We make metal model vehicles and sell upgrades from a catalogue to owners of 1/16 radio-controlled tanks.
King Tiger owners want an all-metal tracked chassis that arrives built and ready for their own upper hull and electronics.

1. Supply the lower hull complete with tracks, wheels and drive. It must look right from the side and rear: nine overlapping 50 mm road wheels a side, exhausts, tow hooks and mud flaps.
2. We expect to sell 1,000 a year. This is a premium product; looks and durability come before lowest cost.
3. It must fit a carton 520 x 280 x 140 mm inside, and weigh no more than 7 kg.
4. It carries 2 kg of upper hull, turret, battery and electronics.
5. The upper hull has a nose lip, two holes for 4 mm pins 66 mm apart, and a 1.5 mm rear tongue with a window, 70 mm right of centre. It must lock on, and come off without tools.
6. Supply is 7.4 V from a 105 x 35 x 20 mm pack. The owner's controller takes one two-pole 15 A XT30 plug per drive.
7. Loaded, it must run at 1 m/s on the level, turn on the spot and climb 30 degrees.
8. A jammed track with the stick held over must not burn anything out.
9. Every road wheel must follow the ground by at least 7 mm, and any one must bear 80 N. Clearance under the hull: at least 25 mm.
10. It runs on paths, damp grass and dry sand. No wading.
11. Owners will lift it by the ledges over the tracks. With hand tools they must be able to take up track wear, shorten a track and change a motor.
12. Our deburring barrel takes nothing longer than 250 mm, and assembly is by hand with simple jigs.

**Design reasoning**

I start with weight. My estimate for the chassis is 5.6 to 6.3 kg, so I work with 8.3 kg on the ground, or 81 N. All of it may stand on one wheel, which is the 80 N case.

**Turning on the spot sets the drive**

One motor with a brake on each side cannot run the tracks against each other, so each track gets its own motor. The sprocket takes 18 links of 9.8 mm to a turn, which puts the pins at 4.9 / sin 10° = 28.2 mm radius. Skidding round with a friction of 0.6 on 266 mm of track needs 0.6 x 81 x 0.266 / 4 = 3.2 N m. Over 176 mm between the running gears that is 18 N a track, or 0.52 N m at the sprocket; I allow 0.6 for friction in the running gear. A 30 degree slope needs 81 x 0.5 / 2 = 20 N a track, or 0.57 N m; I allow 0.66.

A 380-size brushed motor gives 18,000 rpm and about 56 mN m stalled. I gear it 11:45 and then three times 18:38, which is 38.5:1. At 80 % efficiency the sprocket stalls at 1.72 N m and runs free at 467 rpm, or 1.37 m/s. At 0.3 N m of running load that falls to 1.13 m/s. With the same first stage, three in all would need 55-tooth wheels on the 18-tooth pinions. At module 0.7 their tips reach 20 mm from the axis, and the nose plate passes 16 mm from the sprocket's. Four stages of small wheels clear it. In the last stage a stall puts 1.72 / 0.0133 = 129 N on a tooth 4.5 mm wide, about 130 MPa at its root, which C45 bears easily.

The gearbox plates stand 51 mm apart across the tub and each motor is 38 mm long, so the motors cannot lie end to end. I set one ahead of and below the other, with 0.7 mm between the cans.

If the last gear shaft ran out through the wall, the gearbox could never lift out. So the output shaft is separate. It runs in two 8 x 12 x 3.5 mm bearings in a housing on the wall, and its 5 mm hexagon plugs into a hollow hub that ends 1.3 mm inside the wall. The hexagon's play lets housing and gearbox sit slightly out of line.

A motor takes 5.9 A in a spot turn, about 6.4 A on the slope and some 15 A stalled. A plain blade fuse could blow at a brief jam. I choose a manual-reset 7.5 A bimetal fuse for each motor, at the front end of the battery tray, away from the motors' heat.

**Eighteen sprung wheels in a narrow tub**

Wheels of 50 mm at 32.2 mm pitch must overlap, so they stand in two rows. Each is a pair of discs astride a row of guide horns, with one long and one short hub; turned over, the same wheel serves the other row.

Each arm is 22.5 mm long and swings 22 degrees, which lifts the wheel 8.3 mm. Its spring is a strip of spring steel, 3 x 0.8 mm, that crosses the floor to the far wall. A full-width bar is 93.9 mm long and gives about 0.9 N/mm at the wheel. At 31 degrees of twist, preload included, its shear is 79,000 x 0.54 x 0.8 / 93.9 = 360 MPa. Bars that stop at the middle would be twice as stiff and twice as stressed, and would need a rail down the centre. The price of long bars is that the two sides must pass each other: the arms trail on the left and lead on the right, which sets the bars' centres 8.6 mm apart. The right wheels will take a bump less willingly.

With 80 N on an outer-row wheel, the axle is worst where it steps down to 4 mm: 80 x 19.5 / 6.2 = 250 MPa. Quenched and tempered bolt steel yields near 940. The zinc arm twists at about 60 MPa. The pivot's bush tilts in the wall with 3 N m. Beside each bush, the peg that ends an arm's swing runs in a slot 2.4 mm deep. A folded tub of 2 mm sheet has no room for it; a 4 mm wall keeps 1.6 mm behind it. That settles the hull: milled 6061 walls, floor and rear plate. A cast tub would need a die over 400 mm long for 1,000 parts a year. The walls have grooves 1 mm deep for the other plates, so their edges carry the load and the M2.5 screws hold the tub shut. Two pockets in the floor save 109 g.

**Tracks that wear**

Each track has 88 links, alternately a cleated main link and a flat connecting link. That makes 88,000 of each kind a year, so they are die-cast in zinc. A hole 49 mm long and under 2 mm wide is too slender to core, so it is drilled from both ends. The 174 headed steel pins in a chassis are knurled to stay in the main links. One plain pin with a clip opens each track.

The idler sits on an 11 mm crank, clamped in a block on the wall. Its 70 degrees take up 24.8 mm of track. A pair of links is 19.6 mm, so a worn track can lose a pair before the stroke runs out.

**Making and building it**

Wheels, sprockets, arms and cranks are zinc castings, machined only at seats and joints. Most rear fittings are cast aluminium, held by M2 screws from inside; the hatch and the two oval covers carry no load and are glued. Nose plate and shelves are bent 5052. Gearbox plates are laser-cut steel. The gear covers are moulded ABS and clip on, so the gears can be greased. Walls, floor and shelves are too long for the barrel, so their edges are brushed.

Gearboxes and rear plate are built on the bench. The left wall takes floor, nose and rear plate in turn, and the right wall closes the tub. Bars and arms follow, then gearboxes, final drives, wheels, tracks, shelves and tray. The 2 mm leads run aft through two clips on the tray, in spiral wrap, to two plugs above the right shelf.

The upper hull's nose hooks under a cross brace, two posts locate it, and a sprung hook behind the rear plate takes its tongue. A ribbed button outside frees it.

**Check against the brief**

- All metal, and the look: met, except for the ABS gear covers, rubber O-rings, nylon lead clips and electrical parts.
- Volume: the processes suit 1,000 a year. Cost: not costed.
- Carton: met, at 457 x 245 x 121 mm over exhausts and flaps. Mass: met by estimate, 5.6 to 6.3 kg.
- Payload: met. Centred, it sinks the hull by at most 19.6 / (18 x 0.86) = 1.3 mm.
- Upper hull: the posts' 4 mm tips stand 66 mm apart, as asked, and the hook suits the tongue; its locking and release forces are to be tested.
- Supply and plugs: met. The 35 mm wide pack lies between strap slots 39 mm apart, and each drive ends in one 15 A XT30.
- Speed: met by calculation, 1.13 m/s. Turn and slope: the torque is there; the grip of metal tracks at 30 degrees is to be tested. So is the motors' heat on a long climb, where 6.4 A puts 6.4² x 7.4 / 15 = 20 W into each one's windings and the fuse holds.
- Jammed track: to be tested. The fuse must open within 10 s at 15 A. A self-resetting one would cycle while the stick is held, and every restart would heat the motor again and could catch a hand at the track. So the fuses are manual-reset ones, to be tried before release; the owner lifts the upper hull off to reset one.
- Wheel travel: met, 8.3 mm in all, of which about 7 are left for a bump under full load. 80 N on one wheel: axle and arm bear it by calculation; the wall, thinned to 1.6 mm at the stop slots, is to be tested. The stops have no buffer, so a hard landing is felt.
- Clearance: met with the payload centred, but not wherever it lies. It is 28.5 mm under the walls, or 27 loaded, and least at the dummy jack on the rear plate, whose foot hangs to 26.9 mm, or 25.6 when loaded centrally. A foot 1 mm deeper at its lower edge would hang 1 x cos 27° = 0.9 mm lower and could miss by 0.3 mm. A payload 17 mm aft of the middle already uses up the margin: against the springs' 107,000 N mm per radian of pitch, the foot sinks a further 19.6 x 17 x 198 / 107,000 = 0.6 mm. The access cover's raised middle leaves the jack no room to move up the plate, so its foot must lose 1 mm at its lower edge before release, and the payload's centre of mass must lie no more than 30 mm aft.
- Ground: to be tested in sand. Behind the wheels the bearings' shields are the only seals, and the blackened torsion bars want oil after wet grass.
- Lifting: met by calculation for the screws, not yet for the shelf. With 41 N at a shelf's edge, two screws carry 490 N each, and a hand over a single one can put 2 x 490 = 980 N on it. An M2 screw in A2-70 steel would yield near 930, and the tank could drop. So the shelves have M2.5 screws in that steel, each of which yields near 3.39 x 450 = 1,530 N. At a single screw the 1.5 mm shelf bends with 41 x 46 = 1,890 N mm, which 26 mm of its width must share to stay below the 193 MPa where 5052-H32 yields; whether it does has to be worked out. A trial lift over a single screw is still to be made before any tank is sold.
- Track service: met, with 24.8 mm of take-up against 19.6 for a pair of links. Motor change: met with hand tools and a soldering iron, but slow, and the spare motor must come with its pinion pressed on. The track is opened, then sprocket, first road wheel and final drive come off, and the right gearbox must come out before the left.

design.py (build123d, millimetres) builds the pieces and their assembly, and ends with product, the parts list, where each made piece names the folder of its shop programs. Its other words: springs: their two ends; cables: drawn only; order: each copy with the way it comes from, and how far; show: about six seconds of the product at work; carries: the load of its use; yearly: how many are made in a year; spec: the ratings, loads, sizes and flows of such a product; drives: what moves each axis; tools: tool points with their payload. Part 1 of 4:

FILE: design.py
"""All-metal tracked lower hull for a 1/16 . x runs aft from the middle road wheel;"out" is the distance from the centre plane."""
import functools
import math
from collections import namedtuple

from build123d import *


LEFT, RIGHT = SIDES = (-1, 1)
SIDE_NAME = {LEFT: "left", RIGHT: "right"}
DRAFT = 2  # on die castings
BOTTOM = (Align.CENTER, Align.CENTER, Align.MIN)
PITCH = {2: 0.4, 2.5: 0.45, 3: 0.5, 4: 0.7}  # ISO metric coarse
CLEARANCE = {2: 2.2, 2.5: 2.7, 3: 3.2, 4: 4.3}  # ISO 273 fine
COUNTERSINK = 2.24  # ISO 10642 head, in screw diameters

# ---------------------------------------------------------------- track
TRACK_OUT = 88  # middle of the running gear
TRACK_EDGES = (-20.5, 28.5)  # the battle track is wider outboard
LINK_PITCH, LINKS, MASTER = 9.8, 88, 45  # the pitch under pull; the master pin closes the track at this hinge
KNUCKLE_R, HINGE_PLAY = 1.6, 0.2
CLEAT_HEIGHT, CLEAT_X = 3.4, (3.6, 6.3)
LINK_WEB, RIB_WIDTH, RIB_HEIGHT = 1.1, 1.1, 1.3
LUGS = ((-20.5, -13.4), (-8.7, -6.3), (-1.2, 1.2), (6.3, 8.7), (14.4, 19.2), (24, 28.5))  # of the main link: a solid one backs each tooth window, and the last holds the knurl
PANEL_GAP, PANEL_Y = 2.4, (-19.3, -11.2, -3.7, 3.7, 11.2, 20, 27.3)  # between the connecting link's framed panels
RIB_Y = (-18.9, -12.4, -9.8, -7.2, -4.6, -2, 0.6, 3.2, 5.8, 8.4, 12.4, 19.4, 21.9, 24.4)
HORN_Y, HORN, HORN_NOTCH = 7.5, (6.2, 2.6, 6.5), (3.2, 1)
RING_Y, TOOTH_WINDOW, WINDOW_FLANK = (-15.8, 16.8), (4.9, 3.6), 15  # the window's ends lean like the tooth's flanks
PANEL_FRAME, PANEL_DEPTH = 0.8, 1
PIN_D, PIN_KNURL, PIN_KNURL_LENGTH, PIN_HEAD = 1.7, 1.82, 4.2, (2.3, 0.4)
MAIN_HOLES, CONNECTING_HOLES = (1.75, LINK_PITCH, 23.5), (1.8, LINK_PITCH - 0.08, 25.1)  # diameter, spacing, depth from each end: the connecting link's lie closer by its pins' play
MASTER_CLIP, MASTER_END = (1.2, 3, 0.3), 0.6  # DIN 6799, and the pin's length beyond it
TRACK_TOP = CLEAT_HEIGHT + KNUCKLE_R  # the face that the wheels run on
LINK_BODY = LINK_PITCH / 2 - KNUCKLE_R - HINGE_PLAY  # half length between the knuckles
LINK_RANGE = (-6, 90)  # a hinge's bend in a loose track, outward and inward
CORNER_LEAD = 4  # the track leaves the ground this far beyond the end wheels
FRONT_SAG_R, REAR_SAG_R, REAR_SAG_X = 360, 600, 78

# ---------------------------------------------------------------- road wheels
WHEEL_D, STATIONS, STATION_PITCH = 50, 9, 32.2
WHEEL_Z = TRACK_TOP + WHEEL_D / 2
STATION_X = [(k - STATIONS // 2) * STATION_PITCH for k in range(STATIONS)]
DISC_PARTING = 4.3  # heights are taken from the middle of the gap between a wheel's two discs
DISC_FACE = [(25, DISC_PARTING), (24.95, 6.4), (23.4, 6.4), (22.6, 5), (21, 4.8), (20.2, 5.8), (19, 5.8), (18.4, 4.9), (14.4, 4.9), (14, 5.5), (9.9, 6.3), (9.3, 6.3), (9, 4.6), (8.8, 4.4), (6, 4.4), (5.7, 4.7)]
DISC_BACK = [(6.2, 2.3), (6.5, 2.6), (10.3, 2.6), (10.8, 4.2), (14, 3.6), (22.4, 3.5), (22.8, 2.2), (24.95, 2.2)]
DISC_BOLTS = ((15.9, 12, 2.3, 4.9, 1.1), (7.6, 15, 1.3, 4.4, 0.8))  # circle radius, count, diameter, level, height
DISC_SEAMS, DISC_SEAM = 3, (2.4, 0.6, 0.4)  # between the small bolts: length, width, depth
HUB_OUT, HUB_R, HUB_JOINT, HUB_SPIGOT, HUB_CORE = 103, 5.4, 1.5, 5.5, 5.6
SHORT_HUB = HUB_OUT - TRACK_OUT - HORN_Y
LONG_HUB = HUB_OUT - TRACK_OUT + HORN_Y
WHEEL_BEARING, HUB_BORE = (4, 8, 3), 7.99  # MR84ZZ and its N7 seat
BEARING_Y = 9  # from the middle of the running gear to each bearing's inner face
ZINC_PRESS, LEAD_IN = 0.03, 0.2  # a turned spigot is this much over its socket; it centres the halves, and the two bearings shut them in
LONG_MEET, SHORT_MEET, IDLER_MEET = 11, -HUB_JOINT, 8  # where the two core pins of a hub meet
STOCK = 0.3  # left on a casting where it is machined
CAP_FACE = [(6.7, 0), (6.65, 1.2), (3.9, 1.2), (3.75, 3), (3.3, 3.4), (2.5, 3.4), (2.2, 3), (1.5, 3), (1.1, 3.7), (0, 3.9)]
CAP_SPIGOT, CAP_PLAY, CAP_WALL, CAP_BOLTS = 2.7, 0.1, 0.6, (5.4, 6, 1.2, 1.2, 0.7)
CAP_CORD, CAP_GROOVE = 1, (1.3, 0.8)  # an O-ring holds each cap with about 30 N: its cord, and its room's width and depth
PRY_NOTCH = (2, 4, 0.6)  # two under the flange of a cap that lies flat on its hub

# ---------------------------------------------------------------- hull
WALL_IN, PLATE = 56, 4
WALL_OUT = WALL_IN + PLATE
GROOVE_DEPTH, GROOVE_WIDTH = 1, 4.2  # in each wall, for floor, nose and rear plate
GROOVE_OUT, EDGE_SCREW = WALL_IN + GROOVE_DEPTH, (2.5, 10)
EDGE_ENGAGED = GROOVE_OUT + EDGE_SCREW[1] - WALL_OUT
FLOOR_Z, FLOOR_X = 30, (-138, 180)
FLOOR_TOP = FLOOR_Z + PLATE
FLOOR_POCKET_X, FLOOR_POCKET_OUT, FLOOR_POCKET_DEPTH, FLOOR_POCKET_R = (-58, 172), (2, 46), 2, 7
NOSE_RUNS, NOSE_BENDS, NOSE_RADIUS = (20, 25, 32), (15, 40), 5
SHELF_Z, SHELF_FALL, SHELF_X = 83.8, 3.15, (-164, 201)  # the wall's top edge at x = 0, and its slope
SHELF_T, SHELF_IN, SHELF_CREASE, SHELF_OUT, SHELF_DROOP = 1.5, 55.5, 64, 104, 5
SHELF_SCREW, SHELF_SCREW_X = (2.5, 6), (-149, -43, 75, 185)  # a hand over a single screw puts 980 N on it
WALL_TOP_X = (-181, 205.5)
WALL_REAR = [(FLOOR_X[0] - NOSE_RUNS[0], 28.5, 30), (189, 28.5, 9), (200, 49.5, 4), (211, 51.5, 5), (213, 62, 6)]  # x, z, corner radius
WALL_NOSE = [(-209, 71, 7), (-183, 35, 10)]
WALL_TOP_R = (22, 1)
TOW_EYES, TOW_EYE_D = ((-197, 71.5), (205.5, 58)), 5
FLOOR_SCREW_X = [k * STATION_PITCH for k in (-4, -2, 0, 2, 4, 5)]
NOSE_SCREW_RUN = (5, 22)  # along the first and the last run
BRACE_X, BRACE_Z, BRACE = (-STATION_PITCH, 3 * STATION_PITCH), 50, 8
BRACES = [(x, BRACE_Z) for x in BRACE_X] + [(-191.5, 76)]  # the upper hull's nose hooks under the last
TRAY_X, TRAY_OUT, TRAY_T, TRAY_SCREW_OUT = (-60, 148), 44, 1.5, 38  # carries the motors' fuses, a 105 x 35 x 20 pack and the controller above the torsion bars
STRAP_X, STRAP_OUT, STRAP_SLOT = (2, 62, 124), 21, (16, 3)  # for 12 mm hook-and-loop straps
TRAY_Z = BRACE_Z + BRACE / 2
POST_X, POST_OUT, POST_D, POST_HEIGHT, POST_TIP = -66, 33, 7, 46, (4, 7)  # locates the upper hull

# ---------------------------------------------------------------- suspension
ARM_LENGTH, ARM_DROOP, ARM_TRAVEL = 22.5, 25, 22
ARM_OUT, ARM_T, PIVOT_BOSS, PIVOT_SEAT, AXLE_BOSS = 61.1, 4.5, 7, 5.5, 10
PIVOT_BOSS_R, AXLE_BOSS_R = 5, 4.5
KEY_HEAD, KEY_PLAY = (7.6, 6.2, 1.8), 0.06  # pivot and anchor have a head with two flats along their slot: diameter, across the flats, height
PEG_RADIUS, PEG_ANGLE, PEG_D, PEG_LENGTH = 9, 75, 5, 3  # the peg ends the travel in a slot of the wall
PEG_BOSS_R, STOP_SLOT = 3.9, (5.2, 2.4)  # the slot's width and depth
PIVOT_D, PIVOT_PLAY, PIVOT_IN, KNURL = 6, 0.05, 41, 0.08
BUSH_D, BUSH_IN, BUSH_FLANGE, BUSH_PRESS = 8, 48, (10, 1), 0.04
CLIP = (4, 9, 0.7)  # DIN 6799: groove, outside, thickness
BAR, BAR_END_PLAY = (3, 0.8), 0.3
BAR_TONGUE, TONGUE_HOLE = (1.5, 3.5, 0.3), 1.8  # a tongue at each end lies in a hole under the slot, and keeps the bar in it: width, length, root radius
BAR_PRELOAD, BAR_PLAY = 9, 4.5  # with this twist the chassis stands on its stops, and sinks about 1 mm under its payload; the play of slots and flats comes on top
ANCHOR_TURN, ANCHOR_SUNK, ANCHOR_POCKET, ANCHOR_SCREW = BAR_PRELOAD + BAR_PLAY, 1.2, (8.4, 1.55), (3, 6)  # the wall's pocket sets the turn: its depth, length and corner
ANCHOR_PLAY = 0.2  # the pocket takes the anchor's flats as they come from the header
BAR_SLOT, PIVOT_SLOT_DEPTH, ANCHOR_SLOT_DEPTH, ANCHOR_LENGTH = 0.85, 5, 4.5, 13.2  # the pivot's slot ends short of its clip's groove
AXLE_D, AXLE_HEAD_D, AXLE_PLAY, WHEEL_END_PLAY, AXLE_SCREW = 5, 6.6, 0.02, 0.15, (2.5, 6)  # its head is sunk in the arm's back
PIVOT_Z = WHEEL_Z + ARM_LENGTH * math.sin(math.radians(ARM_DROOP))
ARM_REACH = ARM_LENGTH * math.cos(math.radians(ARM_DROOP))
AXLE_SHOULDER = TRACK_OUT - BEARING_Y - WHEEL_BEARING[2]
AXLE_END = TRACK_OUT + BEARING_Y + WHEEL_BEARING[2] + WHEEL_END_PLAY
BAR_ENDS = (PIVOT_IN + PIVOT_SLOT_DEPTH - BAR_END_PLAY, ANCHOR_LENGTH - ANCHOR_SUNK - ANCHOR_SLOT_DEPTH - WALL_IN + BAR_END_PLAY)  # its shoulders

# ---------------------------------------------------------------- idler and tensioner
IDLER_X, IDLER_Z, IDLER_R, IDLER_ANGLE = 176.6, 41, 20.5, -14
IDLER_RIM_R, IDLER_RIM, IDLER_HUB_R, IDLER_HUB = 17.3, (9.7, 14), 9.8, 16
IDLER_SPOKES, IDLER_SPOKE_WIDTH, IDLER_JOINT, IDLER_BARREL_R = 6, (5.2, 3.2), 1.2, 6.2
IDLER_CAP_FACE = [(7.5, 0), (7.45, 1.3), (5.4, 1.3), (5.1, 2.2), (3.4, 3.6), (1.8, 4.2), (1.5, 4.7), (0, 4.9)]
IDLER_CAP_BOLTS = (6.4, 8, 1.2, 1.3, 0.7)
CRANK_THROW, CRANK_R, CRANK_T, CRANK_ANGLE = 11, 5.5, 3.5, -122
CRANK_SLOT = (0, 70)  # 12.6 mm of stroke or 24.8 of track, so a pair of links (19.6) can come out before it is used up; at 0 the idler still clears a lifted wheel
CRANK_TAUT = 7  # a new track is taut here; its pins can give 3 mm more in their holes, which leaves 19 mm for wear
CRANK_X = IDLER_X - CRANK_THROW * math.cos(math.radians(CRANK_ANGLE))
CRANK_Z = IDLER_Z - CRANK_THROW * math.sin(math.radians(CRANK_ANGLE))
CLAMP_X, CLAMP_HEIGHT, CLAMP_T, CLAMP_SLIT = (-22, 6.7), 14, 8, 1  # its rear end leans like the rear plate
CLAMP_SCREWS, PINCH_X = ((-11, -3.7), (-18.2, -3.7)), -6  # only the lower jaw is screwed to the wall

# ---------------------------------------------------------------- sprocket and final drive
SPROCKET_X, SPROCKET_Z, SPROCKET_ANGLE, TEETH = -169.5, 53.8, 15, 9
SPROCKET_PITCH_R = LINK_PITCH / 2 / math.sin(math.pi / TEETH / 2)
RING_R, RING_T, RING_BORE_R = 26, 2.8, 18.3
TOOTH = [(25.5, 2.6), (26.3, 2.15), (27.8, 1.75), (29.2, 1.05)]  # radius, half width
RING_BOLTS = (22.5, 18, 2.3, 2.3, 1.1)
SPOKES, SPOKE_WIDTH, SPROCKET_HUB_R, SPROCKET_HUB = 5, 4, 10, 4.1
SPROCKET_SEAT, SPROCKET_JOINT, SPROCKET_BARREL_R = 103.6, 92, 6.6
SPROCKET_RECESS_D, SPROCKET_CORE, SPROCKET_WASHER = 13, 6.7, (12, 1)
SPROCKET_CAP_FACE = [(9.8, 0), (9.75, 1.3), (5.4, 1.3), (5.25, 3), (4.7, 3.4), (0, 3.4)]
SPROCKET_CAP_BOLTS, SPROCKET_BOLT_PAIR = (7.6, 5, 3.2, 1.3, 1.4), 13
INNER_RING_OUT, OUTER_RING_OUT = (TRACK_OUT + y - RING_T / 2 for y in RING_Y)  # the outer ring passes the first road wheel by 1.5 mm
SHAFT_D, SHAFT_FLAT, FLAT_FROM, SHAFT_COLLAR_D, SHAFT_FLANGE_D = 8, 3, 84, 9.4, 12  # the sprocket is clamped between flange and washer, at 25 MPa
SHAFT_CLIP, SHAFT_SHIM = (6, 12, 0.7), (10, 0.3)  # DIN 6799, and the shim under it
HEX, HEX_PLAY, HEX_OUT, HUB_BORE_D, HUB_SOCKET = 5, 0.15, (48.5, 56.5), 6.2, 10  # the shaft's end plugs into the gearbox's hub, free to lean a degree
SHAFT_PLAY, SHAFT_END = 0.01, SPROCKET_SEAT - 0.4  # the end stays short, so that the screw clamps the sprocket
SHAFT_BEARING, BEARING_FLANGE, BEARING_SEAT_D = (8, 12, 3.5), (13.6, 0.8), 11.99  # MF128ZZ and its N7 seat
DRIVE_R, DRIVE_FLANGE, DRIVE_NOSE, DRIVE_NOSE_R, DRIVE_SCREW_R, DRIVE_RIB = 16.5, 2.5, 20, 8.2, 13.2, (2, 8)
DRIVE_FLOAT = 0.5  # the housing finds the gearbox's hub within this before its screws are tightened
DRIVE_HOLE_D, DRIVE_SCREW_ANGLES = BEARING_FLANGE[0] + 2 * DRIVE_FLOAT, (90, 210, 330)

# ---------------------------------------------------------------- gearbox: 11:45 and three stages of 18:38, 38.5:1
MODULE, PINION_TEETH, WHEEL_TEETH, BACKLASH = 0.7, 18, 38, 0.06
MOTOR_TEETH, FIRST_TEETH, SHIFT, FIRST_WIDTH = 11, 45, 0.35, 3.7  # the motor's pinion passes through the seat of the motor's boss
GEAR_CENTRES = MODULE * (PINION_TEETH + WHEEL_TEETH) / 2
TRAIN_ANGLE, MOTOR_ANGLE = 22, {LEFT: 268, RIGHT: 1}
MOTOR_TURN, ACCESS_D = {LEFT: 14, RIGHT: 91}, 5.2  # the motor's screws lie clear of the wheels, behind holes in the outer plate
GEAR_WIDTH, GEAR_BOSS, GEAR_STEP, GEAR_FIRST, PINION_WIDTH = 4.5, 0.8, 5.6, 29, 6.2
MOTOR_PINION_OUT, MOTOR_PINION_WIDTH, MOTOR_PINION_BORE = 28.6, 5.4, 2.28
BOX_T, BOX_IN, BOX_GAP = 1.5, 25.5, 25
BOX_OUT = BOX_IN + BOX_T + BOX_GAP
GEAR_SHAFT_D, JOURNAL_D, GEAR_BUSH_D, GEAR_BUSH_FLANGE = 5, 3, 5, (6.5, 0.6)
GEAR_PRESS, GEAR_BUSH_PRESS, JOURNAL_PLAY = 0.02, 0.03, 0.06  # a bush closes by a third of the play as it is pressed in; teeth and journals are greased
SPACER_D, SPACERS = 6, ((-4.5, 19), (32, -4.3), (85.5, 8.2))  # from the output shaft
LEG_X, LEG_TOP, FOOT_LENGTH, FOOT_SCREW_OUT, FOOT_RADIUS = ((31.5, 46.5), (67, 79)), -6, 12, 32.5, 1.5
FOOT_NUT, FOOT_NUT_SHANK = (6.3, 1.5), (4.2, 0.9)  # M3 self-clinching nut
COVER_R, COVER_FIRST_R, COVER_T, COVER_PINION_R, COVER_EYE_R, COVER_DRAFT = 17.2, 18.4, 1.5, 12.8, 4.6, 0.6
COVER_VALLEY_R, COVER_VALLEYS = 4, (48, 142)  # before and behind its crown
COVER_THROAT, COVER_MOUTH, COVER_CLIP = 5.3, 7, 8  # of its two clips, which let go at about 13 N each
COVER_TAB = (10, 2, 16)  # a finger lifts it here
MOTOR_D, MOTOR_LENGTH, MOTOR_BOSS, MOTOR_SHAFT, MOTOR_SCREWS = 27.7, 38, (10, 2.6), (2.3, 13.8), 17  # 380 size
MOTOR_TAB_X, MOTOR_TAB = 10, (0.5, 2.8, 5)
CAPACITOR, DISC_OFFSET, LEG_D = (5.6, 2.2), 8, 0.6  # it lies beside the shaft's end
CAPACITOR_LEG_X = MOTOR_TAB_X - (MOTOR_TAB[0] + LEG_D) / 2  # its legs lie on the tabs' inner faces

# ---------------------------------------------------------------- rear plate; places on it are (across, up its slope)
REAR_X, REAR_Z, REAR_LEAN = 183, 28, 27
REAR_OUTLINE = [(GROOVE_OUT, 2), (GROOVE_OUT, 50.4), (101.5, 50.4), (80, 96)]
REAR_SCREW_UP = (9, 42)
HOOKS, HOOK, HOOK_END = (((-64, 87.2), 0), ((-64, 71.6), 180)), (29, 14, 6.6), 3.6
HOOK_PEG_X, HOOK_SCREW_Y = 13, -4.2
HOOK_EYE, HOOK_EYE_Y, HOOK_MOUTH, HOOK_STRAP, HOOK_CATCH, HOOK_CATCH_Y = (19, 4.4), 0.9, 11, (6.4, 2.6), (5, 6), 1
EXHAUST_Y, NIPPLE_UP, EXHAUST_SCREW_UP, PIPE_AXIS = 25.5, 50, 58, 11.3
PIPE_OUTSIDE = [(0, -5.6), (6, -5.3), (8, -3.3), (8, 10), (5, 17.5), (5, 18.8), (6.5, 19.2), (6.5, 20.6), (5.8, 21.1), (6.5, 21.6), (6.5, 23), (4.7, 23.4), (3.5, 47)]
PIPE_INSIDE = [(2.2, 47), (3.4, 17.2), (6.3, 9.7), (6.3, -2.6), (5.3, -3.6), (0, -3.9)]
PIPE_BEND_R, PIPE_BEND = 15, 61
GUARD_UP, GUARD_LENGTH, GUARD_HALF, GUARD_HEIGHT, GUARD_T = 53, 23.5, 17, 24.5, 2.2
GUARD_FLANGE, GUARD_SCREW_X = (41, 2.4), 12.4
NIPPLE_BORE, NIPPLE_THREAD = 1.8, 8
BLOCK_AT, BLOCK = (45.5, 79), (25, 20, 7)
BLOCK_STRAP_X, BLOCK_STRAP, BLOCK_GUARD, BLOCK_GUARD_AT = 7.5, 2.2, (5.5, 2.6, 5), (14.5, 7.2)
BLOCK_CORE_X, BLOCK_CORE = 6.2, 6.4
COVER_AT, ACCESS_FACE = (0, 23), [(19, 0), (18.9, 2.2), (14.4, 2.4), (14, 3), (7, 3.2), (6.6, 4.4), (4.9, 4.6), (4.6, 7), (3.4, 8), (0, 8.3)]
ACCESS_BOLTS = ((16.6, 8, 2.4, 2.3, 1.2, 22.5), (10.5, 4, 2, 3.1, 1, 20))
ACCESS_BACK = [(0, 0), (2.6, 0), (2.8, 3.4), (4.4, 3), (5.4, 1.2), (13.6, 1), (14, 0)]
OVAL_AT, OVAL = ((-32, 29), (26.5, 25)), (12, 8, 2.4)
HATCH_AT, HATCH, HATCH_LID = (44, 27), (18, 16, 2.2), (9, 12, 2)
HOLDER_AT, HOLDER, HOLDER_CHEEK, HOLDER_CHEEK_X = (3, 10), (7, 5, 6), (2, 5.6, 8.5), 2.8
JACK_AT, JACK_FOOT_X, JACK_BASE = (2, 12), (-25, 23), 4.2
JACK_RACK, JACK_CASE = (32, 7, 11, (-12, 0), 0.6), (25, 13, 12.5, (13, 0), 3.5)  # length, width, top, place, corner
JACK_FOOT, JACK_CLAW, JACK_STRAP = (2.6, 15, 14, (26, 1), 0.6), (4, 10, 12.5, (-28, 0), 0.6), (2.4, 9, 12, (-16, 0), 0.5)
JACK_CRANK, JACK_CRANK_AT, JACK_CRANK_ANGLE, JACK_KNOB_R = (16, 2.4, 2), (12, 0.5), 25, 7
JACK_CORES, JACK_CORE_DEPTH = ((21, 3.4, (-10.5, 0)), (17, 9, (11, 0))), 5
PEG = (2, 2.8)  # locates a fitting in the plate
NAME_PLATE_AT, NAME_PLATE = (8, 69), (50, 29, 0.5)
CATCH_AT, CATCH_SPRING, CATCH_TRAVEL = (70, 71), (0.6, 5.6, 8.5, 12), 2.2  # spring: wire, outside, fitted, free; 5 N shut and 9 N open
CATCH_X, CATCH_T, CATCH_GUIDE, CATCH_HEAD = (-4.5, 13.5), 3.5, 4, (6.5, 2)  # it slides on a shoulder screw and on its button's stem
CATCH_HOLE_D, CATCH_HOLE_UP = 4.5, 0.2  # the play lies above the screw, so that the catch can rock on its heel
CATCH_HOOK = [(13, 0), (13, 2.6), (16, 2.6), (16, 0.5), (16.5, 0.5), (20.6, 2.9), (20.6, 5.7), (12, 12), (10.6, 12)]  # up and off the plate; barb and 30 degree ramp take a 1.5 mm tongue of the upper hull
BUTTON_AT, BUTTON, BUTTON_STEM = (60.5, 79), (4.4, 10.6, 1.6), (3.9, 3.75)  # the ribbed grip beside the jack block frees the catch from outside
BUTTON_RIB, BUTTON_RIBS, BUTTON_RIB_PITCH = (3.6, 1.1, 1), 5, 2.1

# ---------------------------------------------------------------- mud flaps
HINGE_OUT, HINGE_LENGTH, HINGE_UP, HINGE_HEIGHT = 61, 33.6, 57, 3.6
HINGE_R, HINGE_PIN, HINGE_SEAT_D, HINGE_KNUCKLES, HINGE_GAP = 1.7, (2, 32), 1.98, 7, 0.2
LEAF_T, LEAF_SPAN, LEAF_SCREW_UP = 1.8, (-6.6, 1.6), -4
FLAP_LEAN, FLAP_T, FLAP_UPSTAND, FLAP_LENGTH, FLAP_WIDTH = 21, 1.7, 8.6, 30.5, 61.5
FLAP_SEAM, FLAP_CORNER, FLAP_RANGE = 43, (38, 6.5), {LEFT: 137.5, RIGHT: 141.3}

# ---------------------------------------------------------------- leads
PLUG, PLUG_X, PLUG_OUT = (14, 10.2, 5.2), 185, (72, 84)  # XT30
WIRE_D, WRAP_D, LOOM_Y = 2, 6, 30
LOOM_CLIP_T, LOOM_CLIP_REACH = 1, TRAY_SCREW_OUT - LOOM_Y
LOOM_Z = TRAY_Z + TRAY_T + LOOM_CLIP_T + WRAP_D / 2 + 0.2
FUSE, FUSE_BUTTON, FUSE_BLADE, FUSE_PITCH = (17, 12.5, 4.2), (2.5, 5, 2.6), (7.5, 2.8, 0.8), 8.1  # its case, its reset button, and mini blades to ISO 8820-3
FUSE_HOLDER, FUSE_LUG, FUSE_LUG_REACH = (16, 16, 6.5), (8, 2), 13  # its lug's width and thickness, and from its middle to its screw
FUSE_X, FUSE_Y = -43, {LEFT: 4, RIGHT: -22}  # each motor's holder has its mouth here, on the tray's front end and away from the motors' heat

Hole = namedtuple("Hole", "at along d depth tap thread sink ream", defaults=(0, 0, 0, False))
UP, DOWN = (0, 0, 1), (0, 0, -1)
POINT = 0.3  # length of a 118 degree drill point, in diameters


def polar(radius, angle, centre=(0, 0)):
    return centre[0] + radius * math.cos(math.radians(angle)), centre[1] + radius * math.sin(math.radians(angle))


def plain(at, along, d, length, **more):
    """A hole that has its full diameter over this length."""
    return Hole(at, along, d, round(length + POINT * d + 0.3, 1), **more)


def tapped(at, along, size, engaged):
    """A tapped hole for a screw that goes in this far."""
    pitch = PITCH[size]
    thread = round(engaged + 2 * pitch, 1)
    return Hole(at, along, round(size - pitch, 2), round(thread + 1.5 * pitch + POINT * size, 1), size, thread)


def sunk(at, along, size, length):
    return plain(at, along, CLEARANCE[size], length, sink=round(COUNTERSINK * size, 2))


def drill(holes):
    """Cuts the holes from the part that is being built."""
    tools = []
    for h in holes:
        mouth = (h.tap or h.d) / 2
        outline = [(0, 0)] + ([(h.sink / 2, 0), (mouth, h.sink / 2 - mouth)] if h.sink else [(mouth, 0)])
        outline += [(mouth, h.thread), (h.d / 2, h.thread)] if h.tap else []
        outline += [(h.d / 2, h.depth - POINT * h.d), (0, h.depth)]
        section = Face(Wire.make_polygon([(r, 0, z) for r, z in outline]))
        tools.append(Solid.revolve(section, 360, Axis.Z).moved(Plane(h.at, z_dir=h.along).location))
    add(tools, mode=Mode.SUBTRACT)


def spin(profile, mode=Mode.ADD):
    """Revolves (radius, height) points about Z, in the part that is being built."""
    with BuildSketch(Plane.XZ) as section:
        Polygon(*profile, align=None)
    revolve(section.sketch, Axis.Z, mode=mode)


def groove(d, low, high):
    """Turns a groove down to this diameter."""
    spin([(d / 2, low), (d / 2 + 3, low), (d / 2 + 3, high), (d / 2, high)], Mode.SUBTRACT)


def bolt_heads(radius, count, d, level, height, start=0):
    """A ring of cast bolt heads."""
    with Locations((0, 0, level - 0.3)), PolarLocations(radius, count, start):
        Cone(d / 2 + 0.05, d / 2 - 0.25, height + 0.3, align=BOTTOM)


def pad(length, width, level, height, at=(0, 0), corner=0.0, turn=0, mode=Mode.ADD):
    """A drafted block on a level; a negative height goes down from it."""
    with BuildSketch(Plane.XY.offset(level)) as plan:
        with Locations(at):
            RectangleRounded(length, width, corner, turn) if corner else Rectangle(length, width, turn)
    extrude(plan.sketch, height, taper=DRAFT + (mode == Mode.SUBTRACT), mode=mode)


def pegs(places):
    with Locations(*[(x, y, -PEG[1]) for x, y in places]):
        Cone(PEG[0] / 2 - 0.1, PEG[0] / 2 - 0.03, PEG[1], align=BOTTOM)


def wrap(circles):
    """The arcs of a taut band that runs anticlockwise round circles (x, y, radius), a negative radius lying outside it: (circle, heading in, turn)."""
    headings = []
    for (x0, y0, r0), (x1, y1, r1) in zip(circles, circles[1:] + circles[:1]):
        headings.append(math.atan2(y1 - y0, x1 - x0) + math.asin((r0 - r1) / math.hypot(x1 - x0, y1 - y0)))
    arcs = []
    for circle, into, out in zip(circles, headings[-1:] + headings, headings):
        way = math.copysign(1, circle[2])
        arcs.append((circle, into, way * (way * (out - into) % math.tau)))
    return arcs


def on_arc(circle, heading):
    x, y, r = circle
    return x + r * math.sin(heading), y - r * math.cos(heading)


def band_outline(circles):
    arcs = [[on_arc(circle, into + turn * f) for f in (0, 0.5, 1)] for circle, into, turn in wrap(circles)]
    with BuildSketch() as plan:
        with BuildLine():
            for arc, following in zip(arcs, arcs[1:] + arcs[:1]):
                ThreePointArc(*arc)
                Line(arc[2], following[0])
        make_face()
    return plan.sketch


def rounded_outline(corners):
    """An outline through corners (x, y, radius)."""
    with BuildSketch() as plan:
        Polygon(*[c[:2] for c in corners], align=None)
        for x, y, r in corners:
            fillet(plan.vertices().sort_by_distance((x, y, 0))[0], r)
    return plan.sketch


# ================================================================ track
def link_holes(d, spacing, depth):
    return [Hole((x, y, 0), (0, way, 0), d, depth) for x in (-spacing / 2, spacing / 2) for y, way in zip(TRACK_EDGES, (1, -1))]


def knuckle_bays():
    """Middle and width of the bays between the main link's lugs."""
    return [((a + b) / 2, b - a) for (_, a), (b, _) in zip(LUGS, LUGS[1:])]


@functools.cache
def main_link_pockets():
    """The room for the connecting links' knuckles."""
    with BuildPart() as room:
        for y, width in knuckle_bays():
            for way in (-1, 1):
                pad(5, width + 0.2, KNUCKLE_R, -2 * KNUCKLE_R - HINGE_PLAY, (way * (LINK_BODY + 2.5), y))
    return room.part


@functools.cache
def cast_main_link():
    half = LINK_PITCH / 2
    with BuildPart() as link:
        with BuildSketch(Plane.XZ.offset(-TRACK_EDGES[0])):
            with BuildLine():
                Line((0, KNUCKLE_R), (half, KNUCKLE_R))
                RadiusArc((half, KNUCKLE_R), (half + KNUCKLE_R, 0), KNUCKLE_R)
                Polyline((half + KNUCKLE_R, 0), (CLEAT_X[1], -CLEAT_HEIGHT), (CLEAT_X[0], -CLEAT_HEIGHT), (LINK_BODY - 0.8, -LINK_WEB), (0, -LINK_WEB))
                mirror(about=Plane.YZ)
            make_face()
        extrude(amount=TRACK_EDGES[0] - TRACK_EDGES[1])
        chamfer(link.edges().filter_by(Axis.X).group_by(Axis.Z)[0], 1.2, 0.5)
        with BuildSketch(Plane.YZ):  # ribs between the cleats
            with Locations(*[(y, -LINK_WEB - RIB_HEIGHT / 2) for y in RIB_Y]):
                Trapezoid(RIB_WIDTH, RIB_HEIGHT, 81, rotation=180)
        extrude(amount=CLEAT_X[0], both=True)
        for way in (-1, 1):
            pad(*HORN[:2], KNUCKLE_R, HORN[2], (0, way * HORN_Y))
            pad(HORN_NOTCH[0], 2 * HORN[1], KNUCKLE_R + HORN[2], -HORN_NOTCH[1], (0, way * HORN_Y), mode=Mode.SUBTRACT)
        depth = KNUCKLE_R + LINK_WEB
        narrower = [2 * depth * math.tan(math.radians(lean)) for lean in (WINDOW_FLANK, DRAFT + 1)]
        for y in RING_Y:  # windows for the sprocket's teeth
            with BuildSketch(Plane.XY.offset(KNUCKLE_R)) as mouth, Locations((0, y)):
                Rectangle(*TOOTH_WINDOW)
            with BuildSketch(Plane.XY.offset(-LINK_WEB)) as foot, Locations((0, y)):
                Rectangle(*(size - less for size, less in zip(TOOTH_WINDOW, narrower)))
            loft([mouth.sketch, foot.sketch], ruled=True, mode=Mode.SUBTRACT)
        add(main_link_pockets(), mode=Mode.SUBTRACT)
    return link.part


def make_main_link():
    with BuildPart() as link:
        add(cast_main_link())
        drill(link_holes(*MAIN_HOLES))
    return link.part


@functools.cache
def cast_connecting_link():
    with BuildPart() as link:
        with BuildSketch(Plane.XZ.offset(-TRACK_EDGES[0])):
            RectangleRounded(2 * LINK_BODY, 2 * KNUCKLE_R, 0.5)
        extrude(amount=TRACK_EDGES[0] - TRACK_EDGES[1])
        for y, width in knuckle_bays():
            with BuildSketch(Plane.XZ.offset(-y)):
                SlotCenterToCenter(LINK_PITCH, 2 * KNUCKLE_R)
            extrude(amount=width / 2 - HINGE_PLAY, both=True)
        for a, b in zip(PANEL_Y, PANEL_Y[1:]):
            pad(2 * (LINK_BODY - PANEL_FRAME), b - a - PANEL_GAP - 2 * (PANEL_FRAME + HINGE_PLAY), -KNUCKLE_R, PANEL_DEPTH, (0, (a + b) / 2), mode=Mode.SUBTRACT)
        for y in PANEL_Y[1:-1]:  # grooves between the framed panels
            pad(2 * (LINK_BODY + HINGE_PLAY), PANEL_GAP - PANEL_FRAME, -KNUCKLE_R, PANEL_DEPTH, (0, y), mode=Mode.SUBTRACT)
    return link.part


def make_connecting_link():
    with BuildPart() as link:
        add(cast_connecting_link())
        drill(link_holes(*CONNECTING_HOLES))
    return link.part


def track_pin_profile():
    length, r = TRACK_EDGES[1] - TRACK_EDGES[0] - 0.2, PIN_D / 2
    head_r, head = PIN_HEAD[0] / 2, PIN_HEAD[1]
    return [(0, head), (head_r - 0.3, head), (head_r, head / 2), (head_r, 0), (PIN_KNURL / 2, 0), (PIN_KNURL / 2, -PIN_KNURL_LENGTH), (r, -PIN_KNURL_LENGTH - 0.2), (r, 0.3 - length), (r - 0.3, -length), (0, -length)]


def make_track_pin():
    with BuildPart() as pin:
        spin(track_pin_profile())
    return pin.part


def master_groove():
    top = TRACK_EDGES[0] - TRACK_EDGES[1] - 0.1
    return top - MASTER_CLIP[2] - 0.1, top


def master_pin_profile():
    r, tip = PIN_D / 2, master_groove()[0] - MASTER_END
    return track_pin_profile()[:4] + [(r, 0), (r, tip + 0.2), (r - 0.2, tip), (0, tip)]


def make_master_pin():
    """Plain, with an E-clip on its inboard end: the track opens here."""
    with BuildPart() as pin:
        spin(master_pin_profile())
        groove(MASTER_CLIP[0], *master_groove())
    return pin.part


def idler_centre(crank):
    return polar(CRANK_THROW, CRANK_ANGLE + crank, (CRANK_X, CRANK_Z))


def track_guide(crank, sag):
    """The circles that the pins run round. The slack upper run comes down on the wheels at x = sag; with the crank turned it hangs this high over them."""
    pin_r = WHEEL_D / 2 + KNUCKLE_R
    circles = [(SPROCKET_X, SPROCKET_Z, SPROCKET_PITCH_R), (STATION_X[0] - CORNER_LEAD, WHEEL_Z, pin_r), (STATION_X[-1] + CORNER_LEAD, WHEEL_Z, pin_r),
               (*idler_centre(crank), math.hypot(IDLER_R + KNUCKLE_R + 0.05, LINK_PITCH / 2))]
    dips = [(STATION_PITCH, sag, REAR_SAG_R)] if crank else [(REAR_SAG_X, 0, REAR_SAG_R), (sag, 0, FRONT_SAG_R)]
    return circles + [(x, WHEEL_Z + pin_r + lift + r, -r) for x, lift, r in dips]


def lay_links(circles, first):
    """Steps off one link after the other along the guide from the pin at this angle on the sprocket; gives the pins, and how far the last overshoots."""
    path = []
    for circle, into, turn in wrap(circles):
        steps = 1 + int(abs(turn * circle[2]) * 3)
        path += [on_arc(circle, into + turn * k / steps) for k in range(steps + 1)]
    pins = [polar(SPROCKET_PITCH_R, first, circles[0])]
    k, path = min(range(len(path)), key=lambda i: math.dist(path[i], pins[0])), path * 3
    for _ in range(LINKS):
        while math.dist(path[k], pins[-1]) < LINK_PITCH:
            k += 1
        a, b, p = (complex(*q) for q in (path[k - 1], path[k], pins[-1]))
        way = (b - a) / abs(b - a)
        foot = (p - a) / way
        pin = a + way * (foot.real + math.sqrt(LINK_PITCH ** 2 - foot.imag ** 2))
        pins.append((pin.real, pin.imag))
    return pins[:-1], math.dist(pins[-1], pins[0]) * (1 if math.dist(pins[-1], pins[1]) < LINK_PITCH else -1)


@functools.cache
def track_pins(turn=0, crank=0):
    """The pins of the track with sprocket and crank turned on by so many degrees; the sag is what closes it."""
    first = SPROCKET_ANGLE + (2 - 0.25) * 360 / TEETH + turn
    short, long = (15, -2) if crank else (60, -30)
    for _ in range(20):
        sag = (short + long) / 2
        pins, over = lay_links(track_guide(crank, sag), first)
        short, long = (sag, long) if over > 0 else (short, sag)
    return pins


def link_headings(pins):
    return [math.degrees(math.atan2(b[1] - a[1], b[0] - a[0])) for a, b in zip(pins, pins[1:] + pins[:1])]


# ================================================================ road wheels: the same wheel serves both rows, turned over
def disc_body(hub):
    spin(DISC_FACE + hub + DISC_BACK)
    for ring in DISC_BOLTS:
        bolt_heads(*ring)
    radius, count, _, level, _ = DISC_BOLTS[1]
    for angle in (360 * k / DISC_SEAMS + 180 / count for k in range(DISC_SEAMS)):
        pad(*DISC_SEAM[:2], level, -DISC_SEAM[2], polar(radius - 0.2, angle), turn=angle, mode=Mode.SUBTRACT)


def cored(z, meet):
    """The radius of a hub's cored hole."""
    return HUB_CORE / 2 + 0.02 * abs(z - meet)


def bearing_seat(end, seat, meet, stock):
    """From a hub's end inward. Each half of a wheel has a shoulder behind its bearing, so the axle's screw holds both."""
    bore = HUB_BORE / 2
    mouth = [(bore - stock, end), (bore - stock - 0.15, seat + stock)] if stock else [(bore + 0.3, end), (bore, end - 0.3), (bore, seat)]
    return mouth + [(cored(seat, meet), seat + stock), (cored(meet, meet), meet)]


def spigot_hub(joint, meet, stock):
    """On from the cored hole, round the spigot to the joint."""
    spigot, tip = (HUB_BORE + ZINC_PRESS) / 2, joint - HUB_SPIGOT
    outside = [(spigot + stock, tip), (spigot + stock + 0.1, joint)] if stock else [(spigot - 0.3, tip), (spigot, tip + 0.3), (spigot, joint)]
    return [(cored(tip, meet), tip)] + outside


def socket_hub(joint, meet, stock):
    """On from the cored hole, through the socket to the joint."""
    bore, floor = HUB_BORE / 2, joint + HUB_SPIGOT + 0.3
    inside = [(bore - stock - 0.15, floor - stock), (bore - stock, joint)] if stock else [(bore, floor), (bore, joint + 0.3), (bore + 0.3, joint)]
    return [(cored(floor, meet), floor - stock)] + inside


def make_long_disc(stock=0):
    with BuildPart() as disc:
        disc_body([(HUB_R, LONG_HUB)] + bearing_seat(LONG_HUB, BEARING_Y + HORN_Y, LONG_MEET, stock) + socket_hub(HUB_JOINT, LONG_MEET, stock) + [(DISC_BACK[0][0] - 0.1, HUB_JOINT)])
    return disc.part


def make_short_disc(stock=0):
    with BuildPart() as disc:
        disc_body([(HUB_R + 0.2, SHORT_HUB)] + bearing_seat(SHORT_HUB, BEARING_Y - HORN_Y, SHORT_MEET, stock) + spigot_hub(-HUB_JOINT, SHORT_MEET, stock) + [(DISC_BACK[0][0] - 0.2, -HUB_JOINT)])
    return disc.part


def cap_groove(seat_d):
    """Root diameter and both sides of the groove for a cap's O-ring."""
    width, depth = CAP_GROOVE
    return seat_d - 2 * depth, -(CAP_SPIGOT + width) / 2, -(CAP_SPIGOT - width) / 2


def cap_body(face, seat_d, stock):
    """A hub cap that is pushed into a seat by thumb, hollow for the screw's head."""
    r, room = (seat_d - CAP_PLAY) / 2, cap_groove(seat_d)[0] / 2 - CAP_WALL
    spigot = [(r + stock, -CAP_SPIGOT), (r + stock + 0.05, 0)] if stock else [(r - 0.2, -CAP_SPIGOT), (r, 0.2 - CAP_SPIGOT), (r, 0)]
    spin(face + [(0, 1.9), (room - 1, 1.8), (room - 0.1, 0.2), (room, -CAP_SPIGOT)] + spigot)
    if not stock:
        groove(*cap_groove(seat_d))


def pry_notches(face):
    depth, width, height = PRY_NOTCH
    with BuildPart() as notches:
        for way in (-1, 1):
            pad(width, 2 * depth, 0, height, (0, way * face[0][0]))
    return notches.part


def make_hub_cap(stock=0):
    with BuildPart() as cap:
        cap_body(CAP_FACE, HUB_BORE, stock)
        bolt_heads(*CAP_BOLTS)
    return cap.part

# ================================================================ idler
def idler_body(hub):
    back, face = IDLER_RIM
    spin([(IDLER_R, back), (IDLER_R - 0.1, face), (IDLER_RIM_R, face), (IDLER_HUB_R + 0.2, IDLER_HUB - 1), (IDLER_HUB_R, IDLER_HUB)] + hub
         + [(IDLER_BARREL_R, back), (IDLER_BARREL_R + 0.15, face - 0.5), (IDLER_HUB_R - 1.7, face - 0.5), (IDLER_HUB_R - 1.5, back)])
    root, tip = IDLER_SPOKE_WIDTH
    with BuildSketch(Plane.XY.offset(IDLER_HUB)) as windows:
        Circle(IDLER_RIM_R + 0.3)
        Circle(IDLER_HUB_R + 0.1, mode=Mode.SUBTRACT)
        with PolarLocations((IDLER_RIM_R + IDLER_HUB_R) / 2, IDLER_SPOKES):
            Trapezoid(root, IDLER_RIM_R - IDLER_HUB_R + 2, math.degrees(math.atan2(IDLER_RIM_R - IDLER_HUB_R + 2, (root - tip + 0.8) / 2)), rotation=-90, mode=Mode.SUBTRACT)
    extrude(windows.sketch, back - IDLER_HUB, taper=DRAFT + 0.5, mode=Mode.SUBTRACT)
    with BuildSketch(Plane.XY.offset(IDLER_HUB)) as flutes:  # along each spoke
        with PolarLocations((IDLER_R + IDLER_HUB_R) / 2 - 0.2, IDLER_SPOKES):
            Trapezoid(root - 2.2, IDLER_R - IDLER_HUB_R - 2.6, 84, rotation=-90)
    extrude(flutes.sketch, face - 1 - IDLER_HUB, taper=DRAFT + 1, mode=Mode.SUBTRACT)
    with BuildSketch(Plane.XY.offset(face)) as pockets:  # two in the rim between spokes
        Circle(IDLER_R - 0.9)
        Circle(IDLER_RIM_R + 1, mode=Mode.SUBTRACT)
        for start, width in ((0, tip), (180 / IDLER_SPOKES, 1)):
            with PolarLocations(IDLER_R - 1.5, IDLER_SPOKES, start):
                Rectangle(4, width, mode=Mode.SUBTRACT)
    extrude(pockets.sketch, -1, taper=DRAFT + 3, mode=Mode.SUBTRACT)


def make_outer_idler(stock=0):
    with BuildPart() as wheel:
        idler_body(bearing_seat(IDLER_HUB, BEARING_Y, IDLER_MEET, stock) + socket_hub(IDLER_JOINT, IDLER_MEET, stock) + [(IDLER_BARREL_R - 0.15, IDLER_JOINT)])
    return wheel.part


def make_inner_idler(stock=0):
    with BuildPart() as wheel:
        idler_body(bearing_seat(IDLER_HUB, BEARING_Y, IDLER_JOINT, stock) + spigot_hub(-IDLER_JOINT, IDLER_JOINT, stock) + [(IDLER_BARREL_R - 0.2, -IDLER_JOINT)])
    return wheel.part


def make_idler_cap(stock=0):
    notches = pry_notches(IDLER_CAP_FACE)
    with BuildPart() as cap:
        cap_body(IDLER_CAP_FACE, HUB_BORE, stock)
        add(notches, mode=Mode.SUBTRACT)
        bolt_heads(*IDLER_CAP_BOLTS)
    return cap.part


# ================================================================ sprocket
def toothed_ring():
    spin([(RING_R, 0), (RING_R - 0.05, RING_T), (RING_R - 1.2, RING_T), (RING_R - 1.5, RING_BOLTS[3]), (RING_BORE_R + 2, RING_BOLTS[3]), (RING_BORE_R + 1.6, RING_T + 0.4), (RING_BORE_R + 0.15, RING_T + 0.4), (RING_BORE_R, 0)])
    with BuildSketch() as teeth:
        with PolarLocations(0, TEETH):
            Polygon(*[(r, -w) for r, w in TOOTH], *reversed(TOOTH), align=None)
    extrude(teeth.sketch, RING_T, taper=1)


def shaft_section():
    """The D that takes the output shaft and its flat."""
    with BuildSketch() as plan:
        Circle(SHAFT_D / 2 + 0.01)
        with Locations((SHAFT_FLAT + 0.01, 0)):
            Rectangle(SHAFT_D, SHAFT_D, align=(Align.MIN, Align.CENTER), mode=Mode.SUBTRACT)
    return plan.sketch


def shaft_hole(start, end, stock):
    """From the parting outward; as cast it is round, tapered, and central in the D."""
    if stock:
        with Locations(Plane(((SHAFT_FLAT - SHAFT_D / 2) / 2, 0, start), z_dir=(0, 0, end - start))):
            Cone(SPROCKET_CORE / 2 - 0.2, SPROCKET_CORE / 2, abs(end - start), align=BOTTOM, mode=Mode.SUBTRACT)
    else:
        extrude(shaft_section().moved(Pos(0, 0, start)), end - start, dir=UP, mode=Mode.SUBTRACT)


def make_outer_sprocket(stock=0):
    seat, joint, recess = SPROCKET_SEAT - OUTER_RING_OUT, SPROCKET_JOINT - OUTER_RING_OUT, SPROCKET_RECESS_D / 2
    with BuildPart() as sprocket:
        spin([(SPROCKET_HUB_R - 1, 0), (RING_BORE_R + 1, 0), (RING_BORE_R + 1, RING_T - 0.2), (SPROCKET_HUB_R - 1, SPROCKET_HUB - 0.1)])
        with BuildSketch(Plane.XY.offset(SPROCKET_HUB)) as windows:
            Circle(RING_BORE_R + 0.1)
            Circle(SPROCKET_HUB_R - 0.5, mode=Mode.SUBTRACT)
            with PolarLocations(RING_BORE_R - 4, SPOKES):
                Rectangle(12, SPOKE_WIDTH - 0.2, mode=Mode.SUBTRACT)
            fillet(windows.vertices().filter_by(lambda v: math.hypot(v.X, v.Y) > RING_BORE_R - 1), 2.2)
        extrude(amount=-SPROCKET_HUB, taper=DRAFT + 1, mode=Mode.SUBTRACT)
        toothed_ring()
        bolt_heads(*RING_BOLTS, start=10)
        mouth = [(recess - stock, SPROCKET_HUB), (recess - stock - 0.1, seat + stock), (0, seat + stock)] if stock else [(recess + 0.3, SPROCKET_HUB), (recess, SPROCKET_HUB - 0.3), (recess, seat), (0, seat)]
        spin([(SPROCKET_HUB_R, 0), (SPROCKET_HUB_R - 0.1, SPROCKET_HUB)] + mouth + [(0, joint), (SPROCKET_BARREL_R, joint), (SPROCKET_BARREL_R + 0.4, -2.2), (SPROCKET_HUB_R - 0.8, 0)])
        for end in (joint, SPROCKET_HUB):
            shaft_hole(0, end, stock)
    return sprocket.part


def make_inner_sprocket(stock=0):
    shoulder, joint = FLAT_FROM - INNER_RING_OUT, SPROCKET_JOINT - INNER_RING_OUT
    with BuildPart() as sprocket:
        toothed_ring()
        with BuildSketch(Plane.XZ):  # the bell that stands over the final drive
            with BuildLine():
                Polyline((RING_BORE_R + 0.5, 0), (RING_BORE_R + 0.5, RING_T), (RING_BORE_R - 0.6, RING_T))
                RadiusArc((RING_BORE_R - 0.6, RING_T), (SPROCKET_BARREL_R + 1, shoulder + 1.9), -13)
                Polyline((SPROCKET_BARREL_R + 1, shoulder + 1.9), (SPROCKET_BARREL_R + 0.4, shoulder + 2.6), (SPROCKET_BARREL_R, joint), (0, joint), (0, shoulder), (SPROCKET_BARREL_R + 0.4, shoulder))
                RadiusArc((SPROCKET_BARREL_R + 0.4, shoulder), (RING_BORE_R - 2.6, RING_T), 11.5)
                Polyline((RING_BORE_R - 2.6, RING_T), (RING_BORE_R - 2.3, 0), (RING_BORE_R + 0.5, 0))
            make_face()
        revolve(axis=Axis.Z)
        bolt_heads(*RING_BOLTS, start=10)
        shaft_hole(shoulder, joint, stock)
    return sprocket.part


def make_sprocket_cap(stock=0):
    radius, count, d, level, height = SPROCKET_CAP_BOLTS
    notches = pry_notches(SPROCKET_CAP_FACE)
    with BuildPart() as cap:
        cap_body(SPROCKET_CAP_FACE, SPROCKET_RECESS_D, stock)
        add(notches, mode=Mode.SUBTRACT)
        with BuildSketch(Plane.XY.offset(level)):
            for start in (-SPROCKET_BOLT_PAIR, SPROCKET_BOLT_PAIR):
                with PolarLocations(radius, count, start):
                    RegularPolygon(d / 2, 6)
        extrude(amount=height, taper=3 * DRAFT)
        with BuildSketch(Plane.XY.offset(SPROCKET_CAP_FACE[-1][1])):
            RegularPolygon(d / 2, 6)
        extrude(amount=1, taper=3 * DRAFT)
    return cap.part


def final_drive_holes():
    return [plain((*polar(DRIVE_SCREW_R, a), DRIVE_FLANGE), DOWN, 2.5 + 2 * DRIVE_FLOAT, DRIVE_FLANGE) for a in DRIVE_SCREW_ANGLES]


def make_final_drive(stock=0):
    """Carries the output shaft in two bearings, one in each end of one bore."""
    bore, (rib, rib_height) = BEARING_SEAT_D / 2, DRIVE_RIB
    cast = [(bore - stock, DRIVE_NOSE), (bore - stock - 0.25, DRIVE_NOSE / 2), (bore - stock, 0)]
    bored = [(bore + LEAD_IN, DRIVE_NOSE), (bore, DRIVE_NOSE - LEAD_IN), (bore, LEAD_IN), (bore + LEAD_IN, 0)]
    with BuildPart() as housing:
        spin([(DRIVE_R, 0), (DRIVE_R - 0.05, DRIVE_FLANGE), (DRIVE_NOSE_R + 1.5, DRIVE_FLANGE), (DRIVE_NOSE_R + 0.5, DRIVE_FLANGE + 1), (DRIVE_NOSE_R, DRIVE_NOSE)] + (cast if stock else bored))
        for angle in DRIVE_SCREW_ANGLES:  # a rib opposite each screw
            with BuildSketch(Plane.XY.offset(DRIVE_FLANGE)) as root, PolarLocations((DRIVE_R + DRIVE_NOSE_R) / 2 - 1, 1, angle + 180):
                Rectangle(DRIVE_R - DRIVE_NOSE_R, rib)
            with BuildSketch(Plane.XY.offset(DRIVE_FLANGE + rib_height)) as top, PolarLocations(DRIVE_NOSE_R - 0.5, 1, angle + 180):
                Rectangle(1, rib - 0.5)
            loft([root.sketch, top.sketch], ruled=True)
        if not stock:
            drill(final_drive_holes())
    return housing.part


# ================================================================ suspension
def lever_holes(length):
    """The pivot goes in from the front, and the axle from the back."""
    return [plain((0, 0, PIVOT_SEAT), DOWN, PIVOT_D, PIVOT_SEAT, ream=True), plain((length, 0, 0), UP, AXLE_D, AXLE_BOSS, sink=AXLE_HEAD_D, ream=True)]


def lever_body(circles, thickness, length, peg, key_angle, stock):
    """An arm with a boss for its pivot, a boss for its axle and a stop peg on its back. Two cheeks on the first boss clock the pivot's head."""
    extrude(band_outline(circles), thickness, taper=DRAFT)
    for x, r, top in ((0, PIVOT_BOSS_R, PIVOT_BOSS), (length, AXLE_BOSS_R, AXLE_BOSS)):
        with Locations((x, 0, thickness)):
            Cone(r - 0.2, r - 0.2 - 0.02 * (top - thickness), top - thickness, align=BOTTOM)
    depth = PIVOT_BOSS - PIVOT_SEAT
    pad(3 * PIVOT_BOSS_R, KEY_HEAD[1] + KEY_PLAY + 2 * depth * math.tan(math.radians(DRAFT + 1)), PIVOT_BOSS, -depth, turn=key_angle, mode=Mode.SUBTRACT)
    with Locations((*peg, -PEG_LENGTH)):
        Cone(PEG_D / 2 - 0.05, PEG_D / 2 + 0.03, PEG_LENGTH, align=BOTTOM)
    if stock:
        for h, top in zip(lever_holes(length), (PIVOT_SEAT, AXLE_BOSS)):
            with Locations((h.at[0], 0)):
                Cone(h.d / 2 - stock - 0.04 * top, h.d / 2 - stock, top, align=BOTTOM, mode=Mode.SUBTRACT)
    else:
        drill(lever_holes(length))


def make_swing_arm(stock=0):
    peg = polar(PEG_RADIUS, PEG_ANGLE)
    with BuildPart() as arm:
        lever_body([(0, 0, PIVOT_BOSS_R), (ARM_LENGTH, 0, AXLE_BOSS_R), (11.2, 9.3, -4.5), (*peg, PEG_BOSS_R)], ARM_T, ARM_LENGTH, peg, 90 + ARM_DROOP, stock)
    return arm.part


def make_idler_crank(stock=0):
    with BuildPart() as crank:
        extrude(band_outline([(x, 0, CRANK_R - 0.4) for x in (0, CRANK_THROW)]), PIVOT_BOSS, taper=DRAFT)  # one boss for both pins: it takes both runs' pull
        lever_body([(0, 0, CRANK_R), (CRANK_THROW, 0, CRANK_R), (0, 0, CRANK_R), (-PEG_RADIUS, 0, PEG_BOSS_R)], CRANK_T, CRANK_THROW, (-PEG_RADIUS, 0), 90, stock)
    return crank.part


def pivot_groove():
    top = BUSH_IN - 0.1 - ARM_OUT
    return top - CLIP[2] - 0.05, top


def key_flats(level):
    """Trims a head that stands on this level."""
    d, across_flats, height = KEY_HEAD
    with Locations((0, 0, level)), GridLocations(1, across_flats + d, 1, 2):
        Box(d, d, height, align=BOTTOM, mode=Mode.SUBTRACT)


def tongue_hole(height, along, slot_depth):
    return plain((0, 0, height), along, TONGUE_HOLE, slot_depth + BAR_TONGUE[1], sink=TONGUE_HOLE + 0.8)


def pivot_profile(stock=0):
    r, knurl, head, tip, top = (PIVOT_D - PIVOT_PLAY) / 2 + stock, (PIVOT_D + KNURL) / 2, KEY_HEAD[0] / 2, PIVOT_IN - ARM_OUT, PIVOT_SEAT + KEY_HEAD[2]
    return [(0, top), (head - 0.3, top), (head, top - 0.3), (head, PIVOT_SEAT), (knurl, PIVOT_SEAT), (knurl, 0.3), (r, 0.1), (r, tip + 0.4), (r - 0.4 - stock, tip), (0, tip)]


def pivot_holes():
    return [tongue_hole(PIVOT_IN - ARM_OUT, UP, PIVOT_SLOT_DEPTH)]


def make_pivot():
    with BuildPart() as pivot:
        spin(pivot_profile())
        key_flats(PIVOT_SEAT)
        groove(CLIP[0], *pivot_groove())
        with Locations((0, 0, PIVOT_IN - ARM_OUT)):
            Box(2 * PIVOT_D, BAR_SLOT, PIVOT_SLOT_DEPTH, align=BOTTOM, mode=Mode.SUBTRACT)
        drill(pivot_holes())
    return pivot.part


def axle_profile(stock=0):
    r, knurl, shank, head = (WHEEL_BEARING[0] - AXLE_PLAY) / 2 + stock, (AXLE_D + KNURL) / 2, (AXLE_D - AXLE_PLAY) / 2, AXLE_HEAD_D / 2
    shoulder, end = AXLE_SHOULDER - ARM_OUT, AXLE_END - ARM_OUT
    return [(0, end), (r - 0.2 - stock, end), (r, end - 0.2), (r, shoulder), (shank, shoulder), (shank, AXLE_BOSS), (knurl, AXLE_BOSS - 0.3), (knurl, head - knurl), (head, 0), (0, 0)]


def axle_holes():
    return [tapped((0, 0, AXLE_END - ARM_OUT), DOWN, *AXLE_SCREW)]


def make_axle():
    with BuildPart() as axle:
        spin(axle_profile())
        drill(axle_holes())
    return axle.part


def bush_profile(bore, outside, length, flange, press):
    """A flanged bush; z = 0 lies under the flange."""
    r = (outside + press) / 2
    return [(bore / 2, flange[1]), (flange[0] / 2, flange[1]), (flange[0] / 2, 0), (r, 0), (r, 0.3 - length), (r - 0.3, -length), (bore / 2, -length)]


def make_pivot_bush():
    with BuildPart() as bush:
        spin(bush_profile(PIVOT_D, BUSH_D, WALL_OUT - BUSH_IN, BUSH_FLANGE, BUSH_PRESS))
    return bush.part


def make_torsion_bar():
    length, (width, reach, root) = BAR_ENDS[0] - BAR_ENDS[1], BAR_TONGUE
    with BuildPart() as bar:
        with BuildSketch() as plan:
            Rectangle(length, BAR[0])
            Rectangle(length + 2 * reach, width)
            fillet(plan.vertices().filter_by(lambda v: abs(v.X) < (length + reach) / 2 and abs(v.Y) < (width + BAR[0]) / 4), root)
        extrude(amount=BAR[1] / 2, both=True)
    return bar.part


def anchor_profile():
    r, head, height = PIVOT_D / 2, KEY_HEAD[0] / 2, KEY_HEAD[2]
    return [(0, ANCHOR_LENGTH), (r - 0.4, ANCHOR_LENGTH), (r, ANCHOR_LENGTH - 0.4), (r, height), (head, height), (head, 0.3), (head - 0.3, 0), (0, 0)]


def anchor_holes():
    return [tapped((0, 0, 0), UP, ANCHOR_SCREW[0], ANCHOR_SCREW[1] - PLATE + ANCHOR_SUNK), tongue_hole(ANCHOR_LENGTH, DOWN, ANCHOR_SLOT_DEPTH)]


def make_bar_anchor():
    with BuildPart() as anchor:
        spin(anchor_profile())
        key_flats(0)
        with Locations((0, 0, ANCHOR_LENGTH - ANCHOR_SLOT_DEPTH)):
            Box(2 * PIVOT_D, BAR_SLOT, ANCHOR_SLOT_DEPTH, align=BOTTOM, mode=Mode.SUBTRACT)
        drill(anchor_holes())
    return anchor.part


def clamp_face_holes():
    return [plain((0, 0, CLAMP_T), DOWN, PIVOT_D, CLAMP_T, ream=True)] + [tapped((x, y, CLAMP_T), DOWN, 3, CLAMP_T) for x, y in CLAMP_SCREWS]


def clamp_pinch_holes():
    top = (PINCH_X, CLAMP_HEIGHT / 2, CLAMP_T / 2)
    return [Hole(top, (0, -1, 0), CLEARANCE[3], CLAMP_HEIGHT / 2 + CLAMP_SLIT / 2), tapped((PINCH_X, -CLAMP_HEIGHT / 2, CLAMP_T / 2), (0, 1, 0), 3, CLAMP_HEIGHT / 2 - CLAMP_SLIT / 2)]
